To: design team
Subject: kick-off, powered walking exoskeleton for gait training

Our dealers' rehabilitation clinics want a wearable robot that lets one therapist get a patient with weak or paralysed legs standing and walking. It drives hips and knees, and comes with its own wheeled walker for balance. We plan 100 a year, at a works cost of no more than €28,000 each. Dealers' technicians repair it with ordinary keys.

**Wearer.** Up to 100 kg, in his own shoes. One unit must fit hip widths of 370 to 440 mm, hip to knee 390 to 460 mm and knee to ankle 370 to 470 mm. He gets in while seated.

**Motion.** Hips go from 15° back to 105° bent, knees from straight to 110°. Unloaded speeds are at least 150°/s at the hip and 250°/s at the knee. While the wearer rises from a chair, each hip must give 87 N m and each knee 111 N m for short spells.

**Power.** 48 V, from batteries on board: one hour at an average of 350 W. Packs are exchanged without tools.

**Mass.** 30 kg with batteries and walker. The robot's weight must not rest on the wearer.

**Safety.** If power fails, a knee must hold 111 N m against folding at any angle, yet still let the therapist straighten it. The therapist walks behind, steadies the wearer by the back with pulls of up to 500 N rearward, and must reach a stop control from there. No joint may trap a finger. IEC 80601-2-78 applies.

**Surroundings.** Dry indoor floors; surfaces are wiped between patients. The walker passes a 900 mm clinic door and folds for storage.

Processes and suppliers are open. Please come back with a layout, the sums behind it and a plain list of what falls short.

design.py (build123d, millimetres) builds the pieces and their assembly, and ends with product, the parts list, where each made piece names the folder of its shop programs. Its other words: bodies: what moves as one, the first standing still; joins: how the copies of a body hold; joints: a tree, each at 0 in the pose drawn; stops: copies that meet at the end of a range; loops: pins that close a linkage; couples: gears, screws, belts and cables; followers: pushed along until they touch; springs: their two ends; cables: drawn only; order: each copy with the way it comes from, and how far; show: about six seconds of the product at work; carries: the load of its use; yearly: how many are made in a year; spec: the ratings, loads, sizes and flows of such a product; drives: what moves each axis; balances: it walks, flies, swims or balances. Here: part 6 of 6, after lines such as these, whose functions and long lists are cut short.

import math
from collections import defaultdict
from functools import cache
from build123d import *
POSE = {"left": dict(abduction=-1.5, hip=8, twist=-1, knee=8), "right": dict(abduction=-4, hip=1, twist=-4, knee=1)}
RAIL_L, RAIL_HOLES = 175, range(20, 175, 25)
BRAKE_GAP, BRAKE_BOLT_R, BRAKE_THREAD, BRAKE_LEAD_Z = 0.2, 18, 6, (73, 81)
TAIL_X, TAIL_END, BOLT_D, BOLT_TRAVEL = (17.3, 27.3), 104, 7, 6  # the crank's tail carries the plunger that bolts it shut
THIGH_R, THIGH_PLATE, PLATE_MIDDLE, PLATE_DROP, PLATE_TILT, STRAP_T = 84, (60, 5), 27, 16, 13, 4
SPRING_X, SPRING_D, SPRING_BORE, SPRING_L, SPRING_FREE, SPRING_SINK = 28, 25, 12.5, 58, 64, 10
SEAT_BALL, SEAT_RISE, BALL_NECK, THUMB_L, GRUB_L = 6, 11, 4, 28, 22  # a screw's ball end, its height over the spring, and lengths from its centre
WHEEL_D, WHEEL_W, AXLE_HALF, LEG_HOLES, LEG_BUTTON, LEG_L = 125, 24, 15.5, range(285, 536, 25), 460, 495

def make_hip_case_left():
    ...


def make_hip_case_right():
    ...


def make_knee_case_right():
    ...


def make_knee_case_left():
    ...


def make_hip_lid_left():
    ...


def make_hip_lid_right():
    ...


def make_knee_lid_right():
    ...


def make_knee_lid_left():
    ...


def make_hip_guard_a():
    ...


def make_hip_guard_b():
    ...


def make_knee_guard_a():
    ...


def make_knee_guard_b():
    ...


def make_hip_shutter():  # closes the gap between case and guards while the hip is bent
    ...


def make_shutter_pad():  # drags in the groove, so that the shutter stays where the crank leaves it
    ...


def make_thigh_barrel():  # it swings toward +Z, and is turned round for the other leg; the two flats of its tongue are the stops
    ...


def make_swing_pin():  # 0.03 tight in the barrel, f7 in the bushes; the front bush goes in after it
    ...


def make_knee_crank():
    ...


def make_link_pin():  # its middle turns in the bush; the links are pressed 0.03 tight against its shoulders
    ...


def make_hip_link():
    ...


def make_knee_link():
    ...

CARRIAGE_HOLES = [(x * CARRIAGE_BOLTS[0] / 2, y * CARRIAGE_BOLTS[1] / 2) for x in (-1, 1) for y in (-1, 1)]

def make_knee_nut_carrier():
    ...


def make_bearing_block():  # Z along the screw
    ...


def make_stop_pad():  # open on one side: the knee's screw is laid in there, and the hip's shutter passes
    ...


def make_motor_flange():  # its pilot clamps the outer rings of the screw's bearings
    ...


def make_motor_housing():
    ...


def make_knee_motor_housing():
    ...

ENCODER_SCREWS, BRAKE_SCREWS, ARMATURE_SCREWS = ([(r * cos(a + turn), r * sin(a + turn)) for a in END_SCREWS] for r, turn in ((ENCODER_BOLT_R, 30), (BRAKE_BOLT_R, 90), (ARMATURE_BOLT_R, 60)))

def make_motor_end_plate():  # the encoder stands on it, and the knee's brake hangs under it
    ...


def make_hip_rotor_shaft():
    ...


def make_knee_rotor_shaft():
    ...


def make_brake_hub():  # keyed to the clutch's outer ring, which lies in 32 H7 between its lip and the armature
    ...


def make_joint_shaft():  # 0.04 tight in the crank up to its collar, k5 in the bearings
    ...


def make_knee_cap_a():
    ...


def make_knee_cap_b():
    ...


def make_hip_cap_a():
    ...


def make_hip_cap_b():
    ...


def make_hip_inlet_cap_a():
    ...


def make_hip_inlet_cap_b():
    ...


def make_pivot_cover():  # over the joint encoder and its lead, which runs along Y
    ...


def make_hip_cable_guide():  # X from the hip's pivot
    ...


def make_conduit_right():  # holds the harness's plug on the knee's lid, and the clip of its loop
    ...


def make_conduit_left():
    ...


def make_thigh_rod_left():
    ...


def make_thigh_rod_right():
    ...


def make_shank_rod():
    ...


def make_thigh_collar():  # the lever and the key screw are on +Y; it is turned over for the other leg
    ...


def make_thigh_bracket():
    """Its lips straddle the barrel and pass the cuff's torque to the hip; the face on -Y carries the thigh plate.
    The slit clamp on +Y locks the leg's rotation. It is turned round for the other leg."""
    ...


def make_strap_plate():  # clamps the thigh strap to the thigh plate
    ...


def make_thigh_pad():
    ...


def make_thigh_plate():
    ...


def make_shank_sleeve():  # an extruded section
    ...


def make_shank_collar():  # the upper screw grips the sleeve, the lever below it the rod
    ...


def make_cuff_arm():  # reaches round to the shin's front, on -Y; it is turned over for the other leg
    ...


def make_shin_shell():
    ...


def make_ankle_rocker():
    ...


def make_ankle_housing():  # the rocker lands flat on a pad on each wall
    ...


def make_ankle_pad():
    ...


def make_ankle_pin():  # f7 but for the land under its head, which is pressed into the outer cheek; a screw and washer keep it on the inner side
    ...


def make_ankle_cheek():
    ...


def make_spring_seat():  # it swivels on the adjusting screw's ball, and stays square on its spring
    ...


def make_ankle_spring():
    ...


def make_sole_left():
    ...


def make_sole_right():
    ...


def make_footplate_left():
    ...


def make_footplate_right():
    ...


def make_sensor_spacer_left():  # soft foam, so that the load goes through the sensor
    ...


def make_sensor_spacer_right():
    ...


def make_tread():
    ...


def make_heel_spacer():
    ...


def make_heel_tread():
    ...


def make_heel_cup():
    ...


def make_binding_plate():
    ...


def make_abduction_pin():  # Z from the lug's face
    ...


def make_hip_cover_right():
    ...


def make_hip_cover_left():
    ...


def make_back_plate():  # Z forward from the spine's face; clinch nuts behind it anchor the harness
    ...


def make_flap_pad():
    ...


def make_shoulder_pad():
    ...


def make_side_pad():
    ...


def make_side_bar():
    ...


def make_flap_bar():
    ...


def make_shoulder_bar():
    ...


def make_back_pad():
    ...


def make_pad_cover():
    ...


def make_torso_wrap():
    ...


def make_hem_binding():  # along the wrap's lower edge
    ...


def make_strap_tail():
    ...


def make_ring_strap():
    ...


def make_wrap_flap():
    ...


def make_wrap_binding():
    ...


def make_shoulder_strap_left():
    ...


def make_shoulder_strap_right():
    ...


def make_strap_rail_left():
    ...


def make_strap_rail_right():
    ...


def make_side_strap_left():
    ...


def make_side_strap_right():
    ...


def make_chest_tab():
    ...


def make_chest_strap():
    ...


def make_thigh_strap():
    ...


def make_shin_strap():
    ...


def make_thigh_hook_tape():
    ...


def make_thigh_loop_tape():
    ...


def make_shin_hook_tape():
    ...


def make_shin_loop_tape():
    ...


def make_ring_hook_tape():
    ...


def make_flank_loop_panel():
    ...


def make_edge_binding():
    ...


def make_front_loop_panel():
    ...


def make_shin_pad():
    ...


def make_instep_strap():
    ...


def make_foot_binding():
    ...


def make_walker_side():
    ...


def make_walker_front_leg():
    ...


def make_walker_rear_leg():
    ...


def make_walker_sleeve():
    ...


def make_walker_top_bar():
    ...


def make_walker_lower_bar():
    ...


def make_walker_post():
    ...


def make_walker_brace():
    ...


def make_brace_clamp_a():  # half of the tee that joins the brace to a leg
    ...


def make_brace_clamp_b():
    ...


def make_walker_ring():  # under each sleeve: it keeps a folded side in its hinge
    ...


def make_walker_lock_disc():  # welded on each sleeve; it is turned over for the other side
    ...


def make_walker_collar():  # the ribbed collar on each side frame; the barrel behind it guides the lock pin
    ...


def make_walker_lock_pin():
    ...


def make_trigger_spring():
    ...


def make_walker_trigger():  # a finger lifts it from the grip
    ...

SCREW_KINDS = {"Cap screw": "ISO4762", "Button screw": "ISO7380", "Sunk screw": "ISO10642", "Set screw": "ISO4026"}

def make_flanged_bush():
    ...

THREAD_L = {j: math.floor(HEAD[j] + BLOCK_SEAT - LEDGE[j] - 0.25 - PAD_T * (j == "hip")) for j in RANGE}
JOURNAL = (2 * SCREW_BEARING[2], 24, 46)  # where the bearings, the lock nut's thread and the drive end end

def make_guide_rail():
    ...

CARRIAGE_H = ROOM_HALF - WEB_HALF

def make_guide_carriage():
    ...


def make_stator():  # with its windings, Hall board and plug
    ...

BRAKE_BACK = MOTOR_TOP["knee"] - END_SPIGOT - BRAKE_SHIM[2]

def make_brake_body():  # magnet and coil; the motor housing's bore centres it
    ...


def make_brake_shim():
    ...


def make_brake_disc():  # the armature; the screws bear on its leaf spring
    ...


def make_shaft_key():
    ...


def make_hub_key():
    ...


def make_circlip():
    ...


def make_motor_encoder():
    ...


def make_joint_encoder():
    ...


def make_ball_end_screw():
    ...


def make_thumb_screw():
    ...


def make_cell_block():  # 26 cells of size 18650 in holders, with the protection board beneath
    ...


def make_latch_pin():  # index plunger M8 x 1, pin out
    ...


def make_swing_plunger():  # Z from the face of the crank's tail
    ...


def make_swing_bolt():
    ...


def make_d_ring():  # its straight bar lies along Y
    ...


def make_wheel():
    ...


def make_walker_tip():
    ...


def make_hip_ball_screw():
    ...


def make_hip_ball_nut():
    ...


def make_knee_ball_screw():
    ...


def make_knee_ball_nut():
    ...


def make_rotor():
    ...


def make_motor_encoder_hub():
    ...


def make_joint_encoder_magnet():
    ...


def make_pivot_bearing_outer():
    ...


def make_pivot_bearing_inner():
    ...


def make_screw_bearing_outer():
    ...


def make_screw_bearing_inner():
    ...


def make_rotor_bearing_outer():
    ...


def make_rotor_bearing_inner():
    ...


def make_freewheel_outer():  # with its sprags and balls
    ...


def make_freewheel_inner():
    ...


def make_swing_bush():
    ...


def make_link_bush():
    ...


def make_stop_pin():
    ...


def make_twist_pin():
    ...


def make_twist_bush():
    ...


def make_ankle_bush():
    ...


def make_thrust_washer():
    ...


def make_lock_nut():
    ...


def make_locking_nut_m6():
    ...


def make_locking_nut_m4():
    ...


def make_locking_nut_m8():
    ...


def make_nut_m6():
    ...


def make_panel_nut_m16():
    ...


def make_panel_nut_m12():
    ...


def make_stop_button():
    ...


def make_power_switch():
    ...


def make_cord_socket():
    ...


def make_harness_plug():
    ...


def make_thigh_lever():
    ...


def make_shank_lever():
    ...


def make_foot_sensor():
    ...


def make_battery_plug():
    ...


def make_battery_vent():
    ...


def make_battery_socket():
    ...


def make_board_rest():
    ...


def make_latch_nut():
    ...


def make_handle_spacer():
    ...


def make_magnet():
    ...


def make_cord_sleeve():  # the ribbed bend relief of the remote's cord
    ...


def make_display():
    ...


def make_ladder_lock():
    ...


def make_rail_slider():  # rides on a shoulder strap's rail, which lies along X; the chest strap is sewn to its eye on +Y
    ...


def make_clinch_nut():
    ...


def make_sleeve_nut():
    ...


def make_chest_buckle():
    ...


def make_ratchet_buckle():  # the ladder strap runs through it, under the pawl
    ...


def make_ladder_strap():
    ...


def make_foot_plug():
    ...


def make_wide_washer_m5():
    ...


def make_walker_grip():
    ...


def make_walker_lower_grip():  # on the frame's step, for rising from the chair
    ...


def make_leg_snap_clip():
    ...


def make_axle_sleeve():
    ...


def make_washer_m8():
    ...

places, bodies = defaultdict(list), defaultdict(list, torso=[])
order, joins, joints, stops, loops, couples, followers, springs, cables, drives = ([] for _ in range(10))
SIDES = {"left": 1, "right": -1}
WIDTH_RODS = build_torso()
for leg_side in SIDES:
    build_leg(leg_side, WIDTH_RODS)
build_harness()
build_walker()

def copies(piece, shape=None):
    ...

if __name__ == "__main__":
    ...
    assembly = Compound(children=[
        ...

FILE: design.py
        *copies("Joint shaft", make_joint_shaft()),  # Joint shaft
        *copies("Hip link", make_hip_link()),  # Hip link
        *copies("Link pin", make_link_pin()),  # Link pin
        *copies("Hip guard A", make_hip_guard_a()),  # Hip guard A
        *copies("Hip guard B", make_hip_guard_b()),  # Hip guard B
        *copies("Hip shutter", make_hip_shutter()),  # Hip shutter
        *copies("Shutter pad", make_shutter_pad()),  # Shutter pad
        *copies("Bearing block", make_bearing_block()),  # Bearing block
        *copies("Stop pad", make_stop_pad()),  # Stop pad
        *copies("Motor flange", make_motor_flange()),  # Motor flange
        *copies("Hip rotor shaft", make_hip_rotor_shaft()),  # Hip rotor shaft
        *copies("Motor housing", make_motor_housing()),  # Motor housing
        *copies("Motor end plate", make_motor_end_plate()),  # Motor end plate
        *copies("Hip case left", make_hip_case_left()),  # Hip case left
        *copies("Hip lid left", make_hip_lid_left()),  # Hip lid left
        *copies("Hip cap A", make_hip_cap_a()),  # Hip cap A
        *copies("Hip inlet cap B", make_hip_inlet_cap_b()),  # Hip inlet cap B
        *copies("Pivot cover", make_pivot_cover()),  # Pivot cover
        *copies("Thigh barrel", make_thigh_barrel()),  # Thigh barrel
        *copies("Swing pin", make_swing_pin()),  # Swing pin
        *copies("Hip cable guide", make_hip_cable_guide()),  # Hip cable guide
        *copies("Abduction pin", make_abduction_pin()),  # Abduction pin
        *copies("Hip cover left", make_hip_cover_left()),  # Hip cover left
        *copies("Thigh rod left", make_thigh_rod_left()),  # Thigh rod left
        *copies("Thigh bracket", make_thigh_bracket()),  # Thigh bracket
        *copies("Thigh plate", make_thigh_plate()),  # Thigh plate
        *copies("Thigh strap", make_thigh_strap()),  # Thigh strap
        *copies("Strap plate", make_strap_plate()),  # Strap plate
        *copies("Thigh pad", make_thigh_pad()),  # Thigh pad
        *copies("Knee nut carrier", make_knee_nut_carrier()),  # Knee nut carrier
        *copies("Knee crank", make_knee_crank()),  # Knee crank
        *copies("Knee link", make_knee_link()),  # Knee link
        *copies("Knee guard A", make_knee_guard_a()),  # Knee guard A
        *copies("Knee guard B", make_knee_guard_b()),  # Knee guard B
        *copies("Knee rotor shaft", make_knee_rotor_shaft()),  # Knee rotor shaft
        *copies("Knee motor housing", make_knee_motor_housing()),  # Knee motor housing
        *copies("Brake hub", make_brake_hub()),  # Brake hub
        *copies("Knee case left", make_knee_case_left()),  # Knee case left
        *copies("Knee lid left", make_knee_lid_left()),  # Knee lid left
        *copies("Knee cap B", make_knee_cap_b()),  # Knee cap B
        *copies("Knee cap A", make_knee_cap_a()),  # Knee cap A
        *copies("Thigh collar", make_thigh_collar()),  # Thigh collar
        *copies("Conduit left", make_conduit_left()),  # Conduit left
        *copies("Shank sleeve", make_shank_sleeve()),  # Shank sleeve
        *copies("Cuff arm", make_cuff_arm()),  # Cuff arm
        *copies("Shin shell", make_shin_shell()),  # Shin shell
        *copies("Shin pad", make_shin_pad()),  # Shin pad
        *copies("Shank collar", make_shank_collar()),  # Shank collar
        *copies("Ankle housing", make_ankle_housing()),  # Ankle housing
        *copies("Ankle pad", make_ankle_pad()),  # Ankle pad
        *copies("Ankle rocker", make_ankle_rocker()),  # Ankle rocker
        *copies("Shank rod", make_shank_rod()),  # Shank rod
        *copies("Spring seat", make_spring_seat()),  # Spring seat
        *copies("Ankle spring", make_ankle_spring()),  # Ankle spring
        *copies("Ankle cheek", make_ankle_cheek()),  # Ankle cheek
        *copies("Ankle pin", make_ankle_pin()),  # Ankle pin
        *copies("Footplate left", make_footplate_left()),  # Footplate left
        *copies("Sole left", make_sole_left()),  # Sole left
        *copies("Heel cup", make_heel_cup()),  # Heel cup
        *copies("Sensor spacer left", make_sensor_spacer_left()),  # Sensor spacer left
        *copies("Tread", make_tread()),  # Tread
        *copies("Heel spacer", make_heel_spacer()),  # Heel spacer
        *copies("Heel tread", make_heel_tread()),  # Heel tread
        *copies("Foot binding", make_foot_binding()),  # Foot binding
        *copies("Binding plate", make_binding_plate()),  # Binding plate
        *copies("Instep strap", make_instep_strap()),  # Instep strap
        *copies("Shin strap", make_shin_strap()),  # Shin strap
        *copies("Hip case right", make_hip_case_right()),  # Hip case right
        *copies("Hip lid right", make_hip_lid_right()),  # Hip lid right
        *copies("Hip cap B", make_hip_cap_b()),  # Hip cap B
        *copies("Hip inlet cap A", make_hip_inlet_cap_a()),  # Hip inlet cap A
        *copies("Hip cover right", make_hip_cover_right()),  # Hip cover right
        *copies("Thigh rod right", make_thigh_rod_right()),  # Thigh rod right
        *copies("Knee case right", make_knee_case_right()),  # Knee case right
        *copies("Knee lid right", make_knee_lid_right()),  # Knee lid right
        *copies("Conduit right", make_conduit_right()),  # Conduit right
        *copies("Footplate right", make_footplate_right()),  # Footplate right
        *copies("Sole right", make_sole_right()),  # Sole right
        *copies("Sensor spacer right", make_sensor_spacer_right()),  # Sensor spacer right
        *copies("Back plate", make_back_plate()),  # Back plate
        *copies("Back pad", make_back_pad()),  # Back pad
        *copies("Pad cover", make_pad_cover()),  # Pad cover
        *copies("Wrap flap", make_wrap_flap()),  # Wrap flap
        *copies("Flap bar", make_flap_bar()),  # Flap bar
        *copies("Torso wrap", make_torso_wrap()),  # Torso wrap
        *copies("Wrap binding", make_wrap_binding()),  # Wrap binding
        *copies("Hem binding", make_hem_binding()),  # Hem binding
        *copies("Edge binding", make_edge_binding()),  # Edge binding
        *copies("Flank loop panel", make_flank_loop_panel()),  # Flank loop panel
        *copies("Front loop panel", make_front_loop_panel()),  # Front loop panel
        *copies("Ring strap", make_ring_strap()),  # Ring strap
        *copies("Shoulder strap left", make_shoulder_strap_left()),  # Shoulder strap left
        *copies("Shoulder bar", make_shoulder_bar()),  # Shoulder bar
        *copies("Side bar", make_side_bar()),  # Side bar
        *copies("Flap pad", make_flap_pad()),  # Flap pad
        *copies("Shoulder pad", make_shoulder_pad()),  # Shoulder pad
        *copies("Side pad", make_side_pad()),  # Side pad
        *copies("Strap rail left", make_strap_rail_left()),  # Strap rail left
        *copies("Side strap left", make_side_strap_left()),  # Side strap left
        *copies("Shoulder strap right", make_shoulder_strap_right()),  # Shoulder strap right
        *copies("Strap rail right", make_strap_rail_right()),  # Strap rail right
        *copies("Side strap right", make_side_strap_right()),  # Side strap right
        *copies("Chest tab", make_chest_tab()),  # Chest tab
        *copies("Chest strap", make_chest_strap()),  # Chest strap
        *copies("Strap tail", make_strap_tail()),  # Strap tail
        *copies("Walker top bar", make_walker_top_bar()),  # Walker top bar
        *copies("Walker post", make_walker_post()),  # Walker post
        *copies("Walker lower bar", make_walker_lower_bar()),  # Walker lower bar
        *copies("Walker sleeve", make_walker_sleeve()),  # Walker sleeve

        *copies("Walker side", make_walker_side()),  # Walker side
        *copies("Walker collar", make_walker_collar()),  # Walker collar
        *copies("Walker lock disc", make_walker_lock_disc()),  # Walker lock disc
        *copies("Walker lock pin", make_walker_lock_pin()),  # Walker lock pin
        *copies("Trigger spring", make_trigger_spring()),  # Trigger spring
        *copies("Walker trigger", make_walker_trigger()),  # Walker trigger
        *copies("Walker ring", make_walker_ring()),  # Walker ring
        *copies("Walker brace", make_walker_brace()),  # Walker brace
        *copies("Brace clamp A", make_brace_clamp_a()),  # Brace clamp A
        *copies("Brace clamp B", make_brace_clamp_b()),  # Brace clamp B
        *copies("Walker front leg", make_walker_front_leg()),  # Walker front leg
        *copies("Walker rear leg", make_walker_rear_leg()),  # Walker rear leg
        *copies("Board rest", make_board_rest()),  # Board rest
        *copies("Stop button", make_stop_button()),  # Stop button
        *copies("Panel nut M16", make_panel_nut_m16()),  # Panel nut M16
        *copies("Power switch", make_power_switch()),  # Power switch
        *copies("Cord socket", make_cord_socket()),  # Cord socket
        *copies("Panel nut M12", make_panel_nut_m12()),  # Panel nut M12
        *copies("Handle spacer", make_handle_spacer()),  # Handle spacer
        *copies("Battery socket", make_battery_socket()),  # Battery socket
        *copies("Battery plug", make_battery_plug()),  # Battery plug
        *copies("Battery vent", make_battery_vent()),  # Battery vent
        *copies("Cell block", make_cell_block()),  # Cell block
        *copies("Latch nut", make_latch_nut()),  # Latch nut
        *copies("Latch pin", make_latch_pin()),  # Latch pin
        *copies("Magnet", make_magnet()),  # Magnet
        *copies("Display", make_display()),  # Display
        *copies("Cord sleeve", make_cord_sleeve()),  # Cord sleeve
        *copies("Flanged bush", make_flanged_bush()),  # Flanged bush
        *copies("Locking nut M8", make_locking_nut_m8()),  # Locking nut M8
        *copies("Link bush", make_link_bush()),  # Link bush
        *copies("Hip ball screw", make_hip_ball_screw()),  # Hip ball screw
        *copies("Hip ball nut", make_hip_ball_nut()),  # Hip ball nut
        *copies("Screw bearing outer", make_screw_bearing_outer()),  # Screw bearing outer
        *copies("Screw bearing inner", make_screw_bearing_inner()),  # Screw bearing inner
        *copies("Lock nut", make_lock_nut()),  # Lock nut
        *copies("Stator", make_stator()),  # Stator
        *copies("Rotor", make_rotor()),  # Rotor
        *copies("Rotor bearing outer", make_rotor_bearing_outer()),  # Rotor bearing outer
        *copies("Rotor bearing inner", make_rotor_bearing_inner()),  # Rotor bearing inner
        *copies("Motor encoder", make_motor_encoder()),  # Motor encoder
        *copies("Motor encoder hub", make_motor_encoder_hub()),  # Motor encoder hub
        *copies("Pivot bearing outer", make_pivot_bearing_outer()),  # Pivot bearing outer
        *copies("Pivot bearing inner", make_pivot_bearing_inner()),  # Pivot bearing inner
        *copies("Guide rail", make_guide_rail()),  # Guide rail
        *copies("Guide carriage", make_guide_carriage()),  # Guide carriage
        *copies("Joint encoder", make_joint_encoder()),  # Joint encoder
        *copies("Joint encoder magnet", make_joint_encoder_magnet()),  # Joint encoder magnet
        *copies("Stop pin", make_stop_pin()),  # Stop pin
        *copies("Swing bush", make_swing_bush()),  # Swing bush
        *copies("Thrust washer", make_thrust_washer()),  # Thrust washer
        *copies("Twist bush", make_twist_bush()),  # Twist bush
        *copies("Swing plunger", make_swing_plunger()),  # Swing plunger
        *copies("Swing bolt", make_swing_bolt()),  # Swing bolt
        *copies("Twist pin", make_twist_pin()),  # Twist pin
        *copies("Knee ball screw", make_knee_ball_screw()),  # Knee ball screw
        *copies("Knee ball nut", make_knee_ball_nut()),  # Knee ball nut
        *copies("Freewheel outer", make_freewheel_outer()),  # Freewheel outer
        *copies("Freewheel inner", make_freewheel_inner()),  # Freewheel inner
        *copies("Brake shim", make_brake_shim()),  # Brake shim
        *copies("Brake body", make_brake_body()),  # Brake body
        *copies("Brake disc", make_brake_disc()),  # Brake disc
        *copies("Shaft key", make_shaft_key()),  # Shaft key
        *copies("Hub key", make_hub_key()),  # Hub key
        *copies("Circlip", make_circlip()),  # Circlip
        *copies("Harness plug", make_harness_plug()),  # Harness plug
        *copies("Thigh lever", make_thigh_lever()),  # Thigh lever
        *copies("Ankle bush", make_ankle_bush()),  # Ankle bush
        *copies("Thumb screw", make_thumb_screw()),  # Thumb screw
        *copies("Ball end screw", make_ball_end_screw()),  # Ball end screw
        *copies("Wide washer M5", make_wide_washer_m5()),  # Wide washer M5
        *copies("Foot sensor", make_foot_sensor()),  # Foot sensor
        *copies("Ratchet buckle", make_ratchet_buckle()),  # Ratchet buckle
        *copies("Ladder strap", make_ladder_strap()),  # Ladder strap
        *copies("Nut M6", make_nut_m6()),  # Nut M6
        *copies("Shank lever", make_shank_lever()),  # Shank lever
        *copies("Locking nut M6", make_locking_nut_m6()),  # Locking nut M6
        *copies("Foot plug", make_foot_plug()),  # Foot plug
        *copies("Clinch nut", make_clinch_nut()),  # Clinch nut
        *copies("Sleeve nut", make_sleeve_nut()),  # Sleeve nut
        *copies("Locking nut M4", make_locking_nut_m4()),  # Locking nut M4
        *copies("D ring", make_d_ring()),  # D ring
        *copies("Ring hook tape", make_ring_hook_tape()),  # Ring hook tape
        *copies("Thigh hook tape", make_thigh_hook_tape()),  # Thigh hook tape
        *copies("Thigh loop tape", make_thigh_loop_tape()),  # Thigh loop tape
        *copies("Shin hook tape", make_shin_hook_tape()),  # Shin hook tape
        *copies("Shin loop tape", make_shin_loop_tape()),  # Shin loop tape
        *copies("Rail slider", make_rail_slider()),  # Rail slider
        *copies("Ladder lock", make_ladder_lock()),  # Ladder lock
        *copies("Chest buckle", make_chest_buckle()),  # Chest buckle
        *copies("Walker grip", make_walker_grip()),  # Walker grip
        *copies("Walker lower grip", make_walker_lower_grip()),  # Walker lower grip
        *copies("Leg snap clip", make_leg_snap_clip()),  # Leg snap clip
        *copies("Walker tip", make_walker_tip()),  # Walker tip
        *copies("Axle sleeve", make_axle_sleeve()),  # Axle sleeve
        *copies("Wheel", make_wheel()),  # Wheel
        *copies("Washer M8", make_washer_m8()),  # Washer M8
        *copies("Button screw M3x10"),  # Button screw M3x10
        *copies("Button screw M3x8"),  # Button screw M3x8
        *copies("Button screw M4x10"),  # Button screw M4x10
        *copies("Button screw M4x12"),  # Button screw M4x12
        *copies("Button screw M4x30"),  # Button screw M4x30
        *copies("Button screw M5x10"),  # Button screw M5x10
        *copies("Button screw M5x30"),  # Button screw M5x30
        *copies("Button screw M6x40"),  # Button screw M6x40
        *copies("Button screw M8x65"),  # Button screw M8x65
        *copies("Cap screw M3x10"),  # Cap screw M3x10
        *copies("Cap screw M3x8"),  # Cap screw M3x8
        *copies("Cap screw M4x10"),  # Cap screw M4x10
        *copies("Cap screw M4x12"),  # Cap screw M4x12
        *copies("Cap screw M4x16"),  # Cap screw M4x16
        *copies("Cap screw M4x20"),  # Cap screw M4x20
        *copies("Cap screw M4x25"),  # Cap screw M4x25
        *copies("Cap screw M5x30"),  # Cap screw M5x30
        *copies("Cap screw M6x25"),  # Cap screw M6x25
        *copies("Cap screw M6x75"),  # Cap screw M6x75
        *copies("Cap screw M8x35"),  # Cap screw M8x35
        *copies("Dowel 3x28"),  # Dowel 3x28
        *copies("Dowel 6x12"),  # Dowel 6x12
        *copies("Dowel 6x26"),  # Dowel 6x26
        *copies("Dowel 6x32"),  # Dowel 6x32
        *copies("Set screw M6x10"),  # Set screw M6x10
        *copies("Set screw M6x40"),  # Set screw M6x40
        *copies("Set screw M8x10"),  # Set screw M8x10
        *copies("Set screw M10x16"),  # Set screw M10x16
        *copies("Sunk screw M3x8"),  # Sunk screw M3x8
        *copies("Sunk screw M3x16"),  # Sunk screw M3x16
        *copies("Sunk screw M4x10"),  # Sunk screw M4x10
        *copies("Sunk screw M4x12"),  # Sunk screw M4x12
        *copies("Sunk screw M4x8"),  # Sunk screw M4x8
        *copies("Sunk screw M5x16"),  # Sunk screw M5x16
        *copies("Sunk screw M5x20"),  # Sunk screw M5x20
        *copies("Tapping screw 2.9x25"),  # Tapping screw 2.9x25
        *copies("Tapping screw 2.9x9.5"),  # Tapping screw 2.9x9.5
    ])


# ======== The product
MADE = [  # material, finish, pieces
    ("aluminium 7075-T6", "#202124 anodised", ["Hip case left", "Hip case right", "Knee case left", "Knee case right", "Hip lid left", "Hip lid right", "Knee lid left",
        "Knee lid right", "Thigh rod left", "Thigh rod right", "Hip crank", "Thigh barrel", "Knee crank", "Shank rod", "Width rod", "Ankle rocker", "Ankle cheek",
        "Thigh collar", "Shank collar", "Cuff arm", "Thigh bracket", "Footplate left", "Footplate right"]),
    ("aluminium 7075-T6", "aluminium", ["Hip nut carrier", "Knee nut carrier", "Bearing block", "Hip rotor shaft", "Knee rotor shaft", "Brake hub"]),
    ("aluminium 6061-T6", "#202124 anodised", ["Spine", "Pelvis block", "Hip block", "Handle", "Handle bar", "Battery rail", "Motor housing", "Knee motor housing", "Motor end plate",
        "Motor flange", "Shank sleeve", "Ankle housing", "Binding plate", "Thigh plate", "Strap plate", "Back plate", "Flap bar", "Shoulder bar", "Side bar"]),
    ("aluminium 5052-H32", "#34373a paint", ["Rear plate", "Vent grille"]),
    ("aluminium 6061-T6", "black paint", ["Walker lock disc"]),
    ("aluminium 6063-T6", "black paint", ["Walker side", "Walker front leg", "Walker rear leg", "Walker sleeve", "Walker top bar", "Walker lower bar", "Walker post",
        "Walker brace"]),
    ("stainless steel 303", "stainless steel", ["Joint shaft", "Ankle pin", "Walker lock pin"]),
    ("bearing steel 100Cr6", "bright steel", ["Link pin"]),
    ("alloy steel 42CrMo4", "blackened steel", ["Abduction pin", "Swing pin", "Hip link", "Knee link"]),
    ("brass C360", "brass", ["Spring seat"]),
    ("spring steel", "zinc steel", ["Trigger spring"]),
    ("PA12", "black plastic", ["Knee cap A", "Knee cap B", "Hip cap A", "Hip cap B", "Hip inlet cap A", "Hip inlet cap B", "Brace clamp A", "Brace clamp B",
        "Pivot cover", "Hip cable guide", "Shin shell", "Heel cup", "Backpack housing", "Remote front", "Remote back", "Remote cradle", "Walker collar",
        "Conduit left", "Conduit right", "Walker trigger", "Battery dock left", "Battery dock right",
        "Hip guard A", "Hip guard B", "Knee guard A", "Knee guard B", "Hip shutter", "Walker ring"]),
    ("PA12", "#4a4a52 plastic", ["Hip cover left", "Hip cover right"]),
    ("ABS", "black plastic", ["Tread", "Heel tread"]),
    ("ABS V0", "black plastic", ["Battery case left", "Battery case right", "Battery lid"]),
    ("rubber", "black rubber", ["Sole left", "Sole right", "Stop pad", "Ankle pad", "Harness grommet"]),
    ("silicone", "light grey rubber", ["Key mat"]),
    ("felt", "dark grey fabric", ["Shutter pad"]),
    ("foam", "dark grey foam", ["Back pad", "Flap pad", "Shoulder pad", "Side pad", "Sensor spacer left", "Sensor spacer right", "Heel spacer"]),
    ("fabric", "black fabric", ["Pad cover", "Torso wrap", "Wrap flap", "Chest tab", "Thigh strap", "Shin strap", "Shin pad", "Foot binding", "Instep strap",
        "Chest strap", "Shoulder strap left", "Shoulder strap right", "Side strap left", "Side strap right", "Strap tail", "Thigh pad", "Flank loop panel", "Front loop panel"]),
    ("fabric", "#2e3032 fabric", ["Ring strap", "Wrap binding", "Hem binding", "Edge binding"]),
    ("fabric", "#1478d2 fabric", ["Strap rail left", "Strap rail right"]),
    ("FR4", "green", ["Driver board", "Power board", "Computer board", "Key board"]),
]


def thread(d, pitch, start, end, male=False):
    return {"male": male, "d": d, "pitch": pitch, "from": start, "to": end}


def bought(name, material=None, finish=None, grams=None, threads=None, **words):
    return {key: value for key, value in dict(bought=name, material=material, finish=finish, grams=grams, threads=threads, **words).items() if value}


STANDARDS = {**SCREW_KINDS, "Dowel": "ISO2338", "Tapping screw": "TAPPING"}
pieces = {name: {"folder": name.lower().replace(" ", "_"), "material": material, "finish": finish} for material, finish, names in MADE for name in names}
pieces |= {name: bought(f"{STANDARDS[kind]} {size}", finish="blackened steel") for name in places for kind, _, size in [name.rpartition(" ")] if kind in STANDARDS}
pieces |= {
    "Hip ball screw": bought(f"ball screw and nut 12 x 4, thread {THREAD_L['hip']} long, 8.8 kN", "bearing steel", "bright steel", 140, [thread(10, 1, (0, 0, JOURNAL[0]), (0, 0, JOURNAL[1]), True)]),
    "Hip ball nut": bought(f"ball screw and nut 12 x 4, thread {THREAD_L['hip']} long, 8.8 kN", "bearing steel", "grey steel", 137),
    "Knee ball screw": bought(f"ball screw and nut 12 x 4, thread {THREAD_L['knee']} long, 8.8 kN", "bearing steel", "bright steel", 140, [thread(10, 1, (0, 0, JOURNAL[0]), (0, 0, JOURNAL[1]), True)]),
    "Knee ball nut": bought(f"ball screw and nut 12 x 4, thread {THREAD_L['knee']} long, 8.8 kN", "bearing steel", "grey steel", 137),
    "Stator": bought("frameless torque motor 50 x 28, bore 26, 48 V, 0.8 N m, 2.4 N m peak, Hall sensors", "laminated silicon steel", "copper", 200),
    "Rotor": bought("frameless torque motor 50 x 28, bore 26, 48 V, 0.8 N m, 2.4 N m peak, Hall sensors", "steel ring with neodymium magnets", "nickel", 78),
    "Brake body": bought("permanent-magnet power-off brake 3.2 N m, 24 V 10 W, magnet 50 x 19, tapped from behind", "mild steel S235", "zinc steel", 230,
                         [thread(3, 0.5, (x, y, BRAKE_BACK), (x, y, BRAKE_BACK - BRAKE_THREAD)) for x, y in BRAKE_SCREWS]),
    "Brake shim": bought("shim ring DIN 988 40 x 50 x 0.5, picked or stacked from 0.1 to 0.7", "steel", "bright steel", 2.8),
    "Brake disc": bought("flange armature 48 x 28 with leaf spring, no hub, three holes on 39, supplied loose with its magnet", "mild steel S235", "zinc steel", 37),
    "Shaft key": bought("parallel key DIN6885 A 4 x 4 x 8, steel C45", "steel C45", "bright steel", 0.9),
    "Hub key": bought("parallel key DIN6885 A 2 x 2 x 8, steel C45", "steel C45", "bright steel", 0.24),
    "Circlip": bought("shaft circlip DIN 471 12 x 1, groove 11.5 x 1.1", "spring steel", "blackened steel", 0.5, flexible=True),
    "Motor encoder": bought("incremental kit encoder 34, bore 8, 5 V, 4096 steps", "PC", "black plastic", 14),
    "Motor encoder hub": bought("incremental kit encoder 34, bore 8, 5 V, 4096 steps", "aluminium", "aluminium", 2),
    "Joint encoder": bought("absolute magnetic encoder 36 with magnet, 5 V, 14 bit", "PC", "green plastic", 8),
    "Joint encoder magnet": bought("absolute magnetic encoder 36 with magnet, 5 V, 14 bit", "neodymium", "nickel", 6),
    "Pivot bearing outer": bought("full-complement sealed ball bearing 6904-2RS MAX, 20 x 37 x 9, 6 kN static", "bearing steel", "bright steel", 28),
    "Pivot bearing inner": bought("full-complement sealed ball bearing 6904-2RS MAX, 20 x 37 x 9, 6 kN static", "bearing steel", "bright steel", 11),
    "Screw bearing outer": bought("angular contact bearing 7000, 10 x 26 x 8", "bearing steel", "bright steel", 13),
    "Screw bearing inner": bought("angular contact bearing 7000, 10 x 26 x 8", "bearing steel", "bright steel", 6),
    "Rotor bearing outer": bought("shielded ball bearing 688-2Z, 8 x 16 x 5", "bearing steel", "bright steel", 3),
    "Rotor bearing inner": bought("shielded ball bearing 688-2Z, 8 x 16 x 5", "bearing steel", "bright steel", 1),
    "Guide rail": bought("profile rail and carriage miniature 12, standard, 175 long, two carriages, tapped from below, 2.84 kN", "bearing steel", "bright steel", 114, [thread(4, 0.7, (0, y, 0), (0, y, 8)) for y in RAIL_HOLES]),
    "Guide carriage": bought("profile rail and carriage miniature 12, standard, 175 long, two carriages, tapped from below, 2.84 kN", "bearing steel", "grey steel", 34, [thread(3, 0.5, (x, y, CARRIAGE_H), (x, y, CARRIAGE_H - 3.5)) for x, y in CARRIAGE_HOLES]),
    "Link bush": bought("wrapped plain bush, steel, PTFE lined, 10 x 12 x 10", "steel", "grey steel", 2.7),
    "Freewheel outer": bought("sprag clutch ball bearing CSK 12 PP, 12 x 32 x 10, keyways in both rings, 9.3 N m", "bearing steel", "bright steel", 29),
    "Freewheel inner": bought("sprag clutch ball bearing CSK 12 PP, 12 x 32 x 10, keyways in both rings, 9.3 N m", "bearing steel", "bright steel", 11),
    "Swing bush": bought("wrapped plain bush, PTFE lined, 12 x 14 x 8", "bronze", "bronze", 2.5),
    "Wide washer M5": bought("wide washer ISO 7093, 5.3 x 15 x 1.2", "steel", "blackened steel", 1.5),
    "Sleeve nut": bought("slotted flat-head sleeve nut M4, head 14, barrel 5.5 x 3.5", "brass", "nickel", 2, [thread(4, 0.7, (0, 0, 0.5 - STRAP_T), (0, 0, 1.6))]),
    "Clinch nut": bought("CLINCH M4"),
    "Magnet": bought("MAGNET 10x3"),
    "Cord sleeve": bought("ribbed bend relief for 3.5 mm cord", "rubber", "black rubber", 1.5),
    "Foot plug": bought("keyed circular connector pair M8, 4 pins, in line", "PA6", "black plastic", 6),
    "Ladder strap": bought("toothed ladder strap 16 mm for a ratchet buckle", "TPU", "black plastic", 5),
    "Ladder lock": bought("ladder lock for 25 mm webbing", "acetal", "black plastic", 5),
    "Rail slider": bought("sternum strap slider clip for a 9 mm rail and 20 mm webbing", "acetal", "black plastic", 3),
    "Stop pin": bought("hardened dowel pin 12 m6 x 50, steel, ISO 8734", "bearing steel", "bright steel", 44),
    "Twist pin": bought("hardened and ground oversize pin 6.04 x 36", "bearing steel", "blackened steel", 7),
    "Twist bush": bought("wrapped plain bush, PTFE lined, 22 x 25 x 20", "bronze", "bronze", 16),
    "Ankle bush": bought("wrapped plain bush, PTFE lined, 12 x 14 x 25", "bronze", "bronze", 8),
    "Flanged bush": bought("flanged plain bush, PTFE lined, 20 x 23 x 15", "bronze", "bronze", 15),
    "Thrust washer": bought("plain thrust washer, PTFE lined, 12 x 24.8 x 1.5", "bronze", "bronze", 4),
    "Lock nut": bought("ISO4035 M10x1"),
    "Locking nut M6": bought("ISO7040 M6", finish="blackened steel"),
    "Locking nut M4": bought("ISO10511 M4", finish="blackened steel"),
    "Locking nut M8": bought("ISO7040 M8", finish="blackened steel"),
    "Nut M6": bought("ISO4032 M6", finish="blackened steel"),
    "Cap screw M4x10": bought("ISO4762 M4x10", finish="stainless steel"),
    "Panel nut M16": bought("panel nut M16 x 1", "brass", "nickel", 3, [thread(16, 1, (0, 0, 0), (0, 0, 3))]),
    "Panel nut M12": bought("panel nut M12 x 1", "brass", "nickel", 3, [thread(12, 1, (0, 0, 0), (0, 0, 3))]),
    "Stop button": bought("latching mushroom stop button 16 mm, head 29, two break contacts, 48 V 2 A", "PC", "red plastic", 14, [thread(16, 1, (0, 0, 0), (0, 0, -16), True)]),
    "Power switch": bought("latching on/off push button 16 mm, flush, 3 A, with sleeved tabs", "stainless steel", "black paint", 14, [thread(16, 1, (0, 0, 0), (0, 0, -15), True)]),
    "Cord socket": bought("circular connector M12, 5 pins, keyed, with its angled plug", "brass", "black plastic", 16, [thread(12, 1, (0, 0, 0), (0, 0, -10), True)]),
    "Harness plug": bought("keyed circular hybrid connector pair 18 mm, 3 x 25 A and 19 signal pins, shielded shell", "PA6", "black plastic", 30),
    "Thigh lever": bought("cam clamping lever with screw M6 x 24", "stainless steel", "stainless steel", 28, [thread(6, 1, (0, 0, 0), (0, 0, -24), True)]),
    "Shank lever": bought("cam clamping lever with screw M6 x 42", "stainless steel", "black paint", 28, [thread(6, 1, (0, 0, 0), (0, 0, -42), True)]),
    "Thumb screw": bought("ring-head thumb screw M8 x 30, ball end 6, with locking patch", "stainless steel", "polished stainless steel", 57, [thread(8, 1.25, (0, 0, BALL_NECK), (0, 0, THUMB_L), True)]),
    "Ball end screw": bought("grub screw M8 x 25, ball end 6, with locking patch", "steel", "blackened steel", 7, [thread(8, 1.25, (0, 0, BALL_NECK), (0, 0, GRUB_L), True)]),
    "Ankle spring": bought(f"die spring ISO 10243 red, {SPRING_D} x {SPRING_BORE}, free length {SPRING_FREE}, 123 N/mm, shot peened, ends ground", "spring steel", "red paint", 95),
    "Foot sensor": bought("force-sensing resistor 28 mm with load puck and flat lead", "PET", "grey plastic", 2),
    "Cell block": bought("lithium-ion cell block 13S2P 18650, 46.8 V 5 Ah 30 A, with protection board, fuse and thermistor", "steel", "#3a7d5c plastic", 1230),
    "Battery plug": bought("keyed blade battery plug, 5 pins, 60 V 30 A", "PA6", "black plastic", 6),
    "Battery socket": bought("keyed blade battery socket, 5 pins, 60 V 30 A", "PA6", "black plastic", 6),
    "Battery vent": bought("self-adhesive vent 10, water-repellent acrylic membrane on nylon fleece", "fabric", "white plastic", 0.1),
    "Board rest": bought("self-adhesive nylon board support 6 x 6, foot 9.5", "PA6", "white plastic", 0.2),
    "Latch nut": bought("ISO4035 M8x1"),
    "Latch pin": bought("index plunger M8x1, round-nosed pin 4, travel 4, with return spring", "steel", "black plastic", 12, [thread(8, 1, (0, 0, -1), (0, 0, -15), True)]),
    "Swing plunger": bought("mini index plunger M10, hardened pin 7, travel 6, with return spring", "steel", "blackened steel", 8, [thread(10, 1.5, (0, 0, 0), (0, 0, TAIL_X[0] - TAIL_X[1]), True)]),
    "Swing bolt": bought("mini index plunger M10, hardened pin 7, travel 6, with return spring", "steel", "black plastic", 12),
    "Handle spacer": bought("aluminium spacer 12 x 6.4 x 60", "aluminium", "aluminium", 13),
    "Display": bought("colour TFT touch display 5 inch, 800 x 480, serial, 5 V 2 W", "glass", "#a9c8ee plastic", 90),
    "D ring": bought("D-ring 38 mm", "acetal", "dark grey plastic", 3),
    "Ring hook tape": bought("sew-on hook-and-loop tape, hook side, 38 x 150", "fabric", "black fabric", 1.8),
    "Thigh hook tape": bought("sew-on hook-and-loop tape, hook side, 38 x 105", "fabric", "black fabric", 1.3),
    "Thigh loop tape": bought("sew-on hook-and-loop tape, loop side, 38 x 285", "fabric", "black fabric", 3.3),
    "Shin hook tape": bought("sew-on hook-and-loop tape, hook side, 50 x 120", "fabric", "black fabric", 1.9),
    "Shin loop tape": bought("sew-on hook-and-loop tape, loop side, 50 x 190", "fabric", "black fabric", 2.9),
    "Chest buckle": bought("side-release sternum buckle for 20 mm webbing", "acetal", "black plastic", 7),
    "Ratchet buckle": bought("ratchet buckle 24 mm", "PA6", "dark grey plastic", 8),
    "Wheel": bought("walker wheel 125 x 24, bore 12", "PP", "black plastic", 150),
    "Walker tip": bought("rubber ferrule for 22 mm tube", "rubber", "black rubber", 38),
    "Walker grip": bought("rubber hand grip for 1 inch tube", "rubber", "black rubber", 40),
    "Walker lower grip": bought("rubber hand grip for 1 inch tube, pushed onto a bend", "rubber", "black rubber", 40),
    "Leg snap clip": bought("tube snap button 8 mm, double, for 22 mm tube", "spring steel", "brass", 9, flexible=True),
    "Axle sleeve": bought("steel spacer 12 x 8.4 x 31", "steel", "zinc steel", 14),
    "Washer M8": bought("ISO7089 M8", finish="blackened steel"),
}


def stride(left, right, walker, seconds=0.7):
    """Each leg's hip, knee and ankle angle, and how far the walker is pushed ahead."""
    move = {f"{side} {joint}": angle - POSE[side].get(joint, 0) for side, leg in zip(SIDES, (left, right)) for joint, angle in zip(("hip", "knee", "ankle"), leg)}
    roll = {f"{side} wheel": round(-s * 360 * walker / (math.pi * WHEEL_D)) for side, s in SIDES.items()}
    bolted = {f"{side} swing": 0 for side in SIDES}
    return {"move": {**move, **roll, **bolted, "walker": walker}, "seconds": seconds}


product = {
    "name": "EksoNR lower-limb rehabilitation exoskeleton with walker",
    "yearly": 100,
    "pieces": pieces,
    "bodies": bodies,
    "joins": joins,
    "joints": joints,
    "stops": stops,
    "loops": loops,
    "couples": couples,
    "followers": followers,
    "springs": springs,
    "drives": drives,
    # Supply
    #   48 V, 30 A peak: two packs, each by a 5 mm cable through its own 20 A fuse and back-to-back MOSFETs; they are joined only when within 1 V of each other.
    #   48 V drive rail: behind those MOSFETs, precharged through 22 ohm; a 10 A fuse and a 4.5 mm cable for each driver.
    #   5 V, 2 A: a converter on the power board, behind a diode from each pack, a 2 A fuse, the on/off switch and a damper (22 ohm, 47 uF). Computer, radio and remote (coiled cord) take 0.9 A at most.
    #   12 V and 5 V, 0.5 A each, and 3.3 V: made on each driver, for its gates, encoders and controller (0.2 A).
    #   24 V, 1 A: made on each driver, for the brake (0.42 A), whose coil is cut off against a suppressor diode.
    # Each driver has a three-phase bridge (20 A peak), a brake output and the sensor inputs of one joint; each leg has a CAN bus (2.5 mm).
    #   Hip motor, Hall sensors, motor encoder and joint encoder: the 7 mm cable through the cap's inner half.
    #   Knee motor, Hall sensors, brake and both encoders: the 10 mm braided harness; heel and toe sensors: a 3 mm lead from its plug.
    #   That plug: U, V and W on its 3 power pins, the 16 other wires on its 19 signal pins, and the shield on its shell.
    # The stop button has two channels. One contact opens the packs' MOSFETs. The other breaks the SAFE wire in the bus cables, which turns off every high side
    # and brake coil by logic gates, and tells the computer. The low sides short the motors for 0.15 s, on the charge of the rail's capacitors, while the brakes close.
    # Switching off and the watchdog do the same: the hips go free, and the knees hold against bending.
    # The loop beside each thigh pays out through its clip when the hip bends or the thigh is lengthened.
    "cables": cables,
    "order": order,
    "balances": True,
    "carries": [{"on": ["Tread-1", "Tread-2", "Heel tread-1", "Heel tread-2"], "newtons": 1000}],  # a wearer of 100 kg
    "show": [stride((-3, 3, 0), (32, 60, 8), 80), stride((-14, 3, 9), (22, 4, -6), 160), stride((32, 60, 8), (-3, 3, 4), 260, 0.9), stride((22, 4, -6), (-14, 3, 9), 400),
             stride((8, 8, 0), (8, 8, 0), 520), stride((85, 95, 0), (85, 95, 0), 520, 1.4), stride((8, 8, 0), (1, 1, 0), 300, 1.4)],
    "spec": {"grams": 27000 + 3000, "volts": 48, "watts": 350, "run_hours": 1,
             "loads": [{"joint": "left knee", "newton_metres": 111}, {"joint": "left hip", "newton_metres": 87}, {"on": "Handle bar-1", "newtons": 500, "way": [0, 1, 0]}]},
}
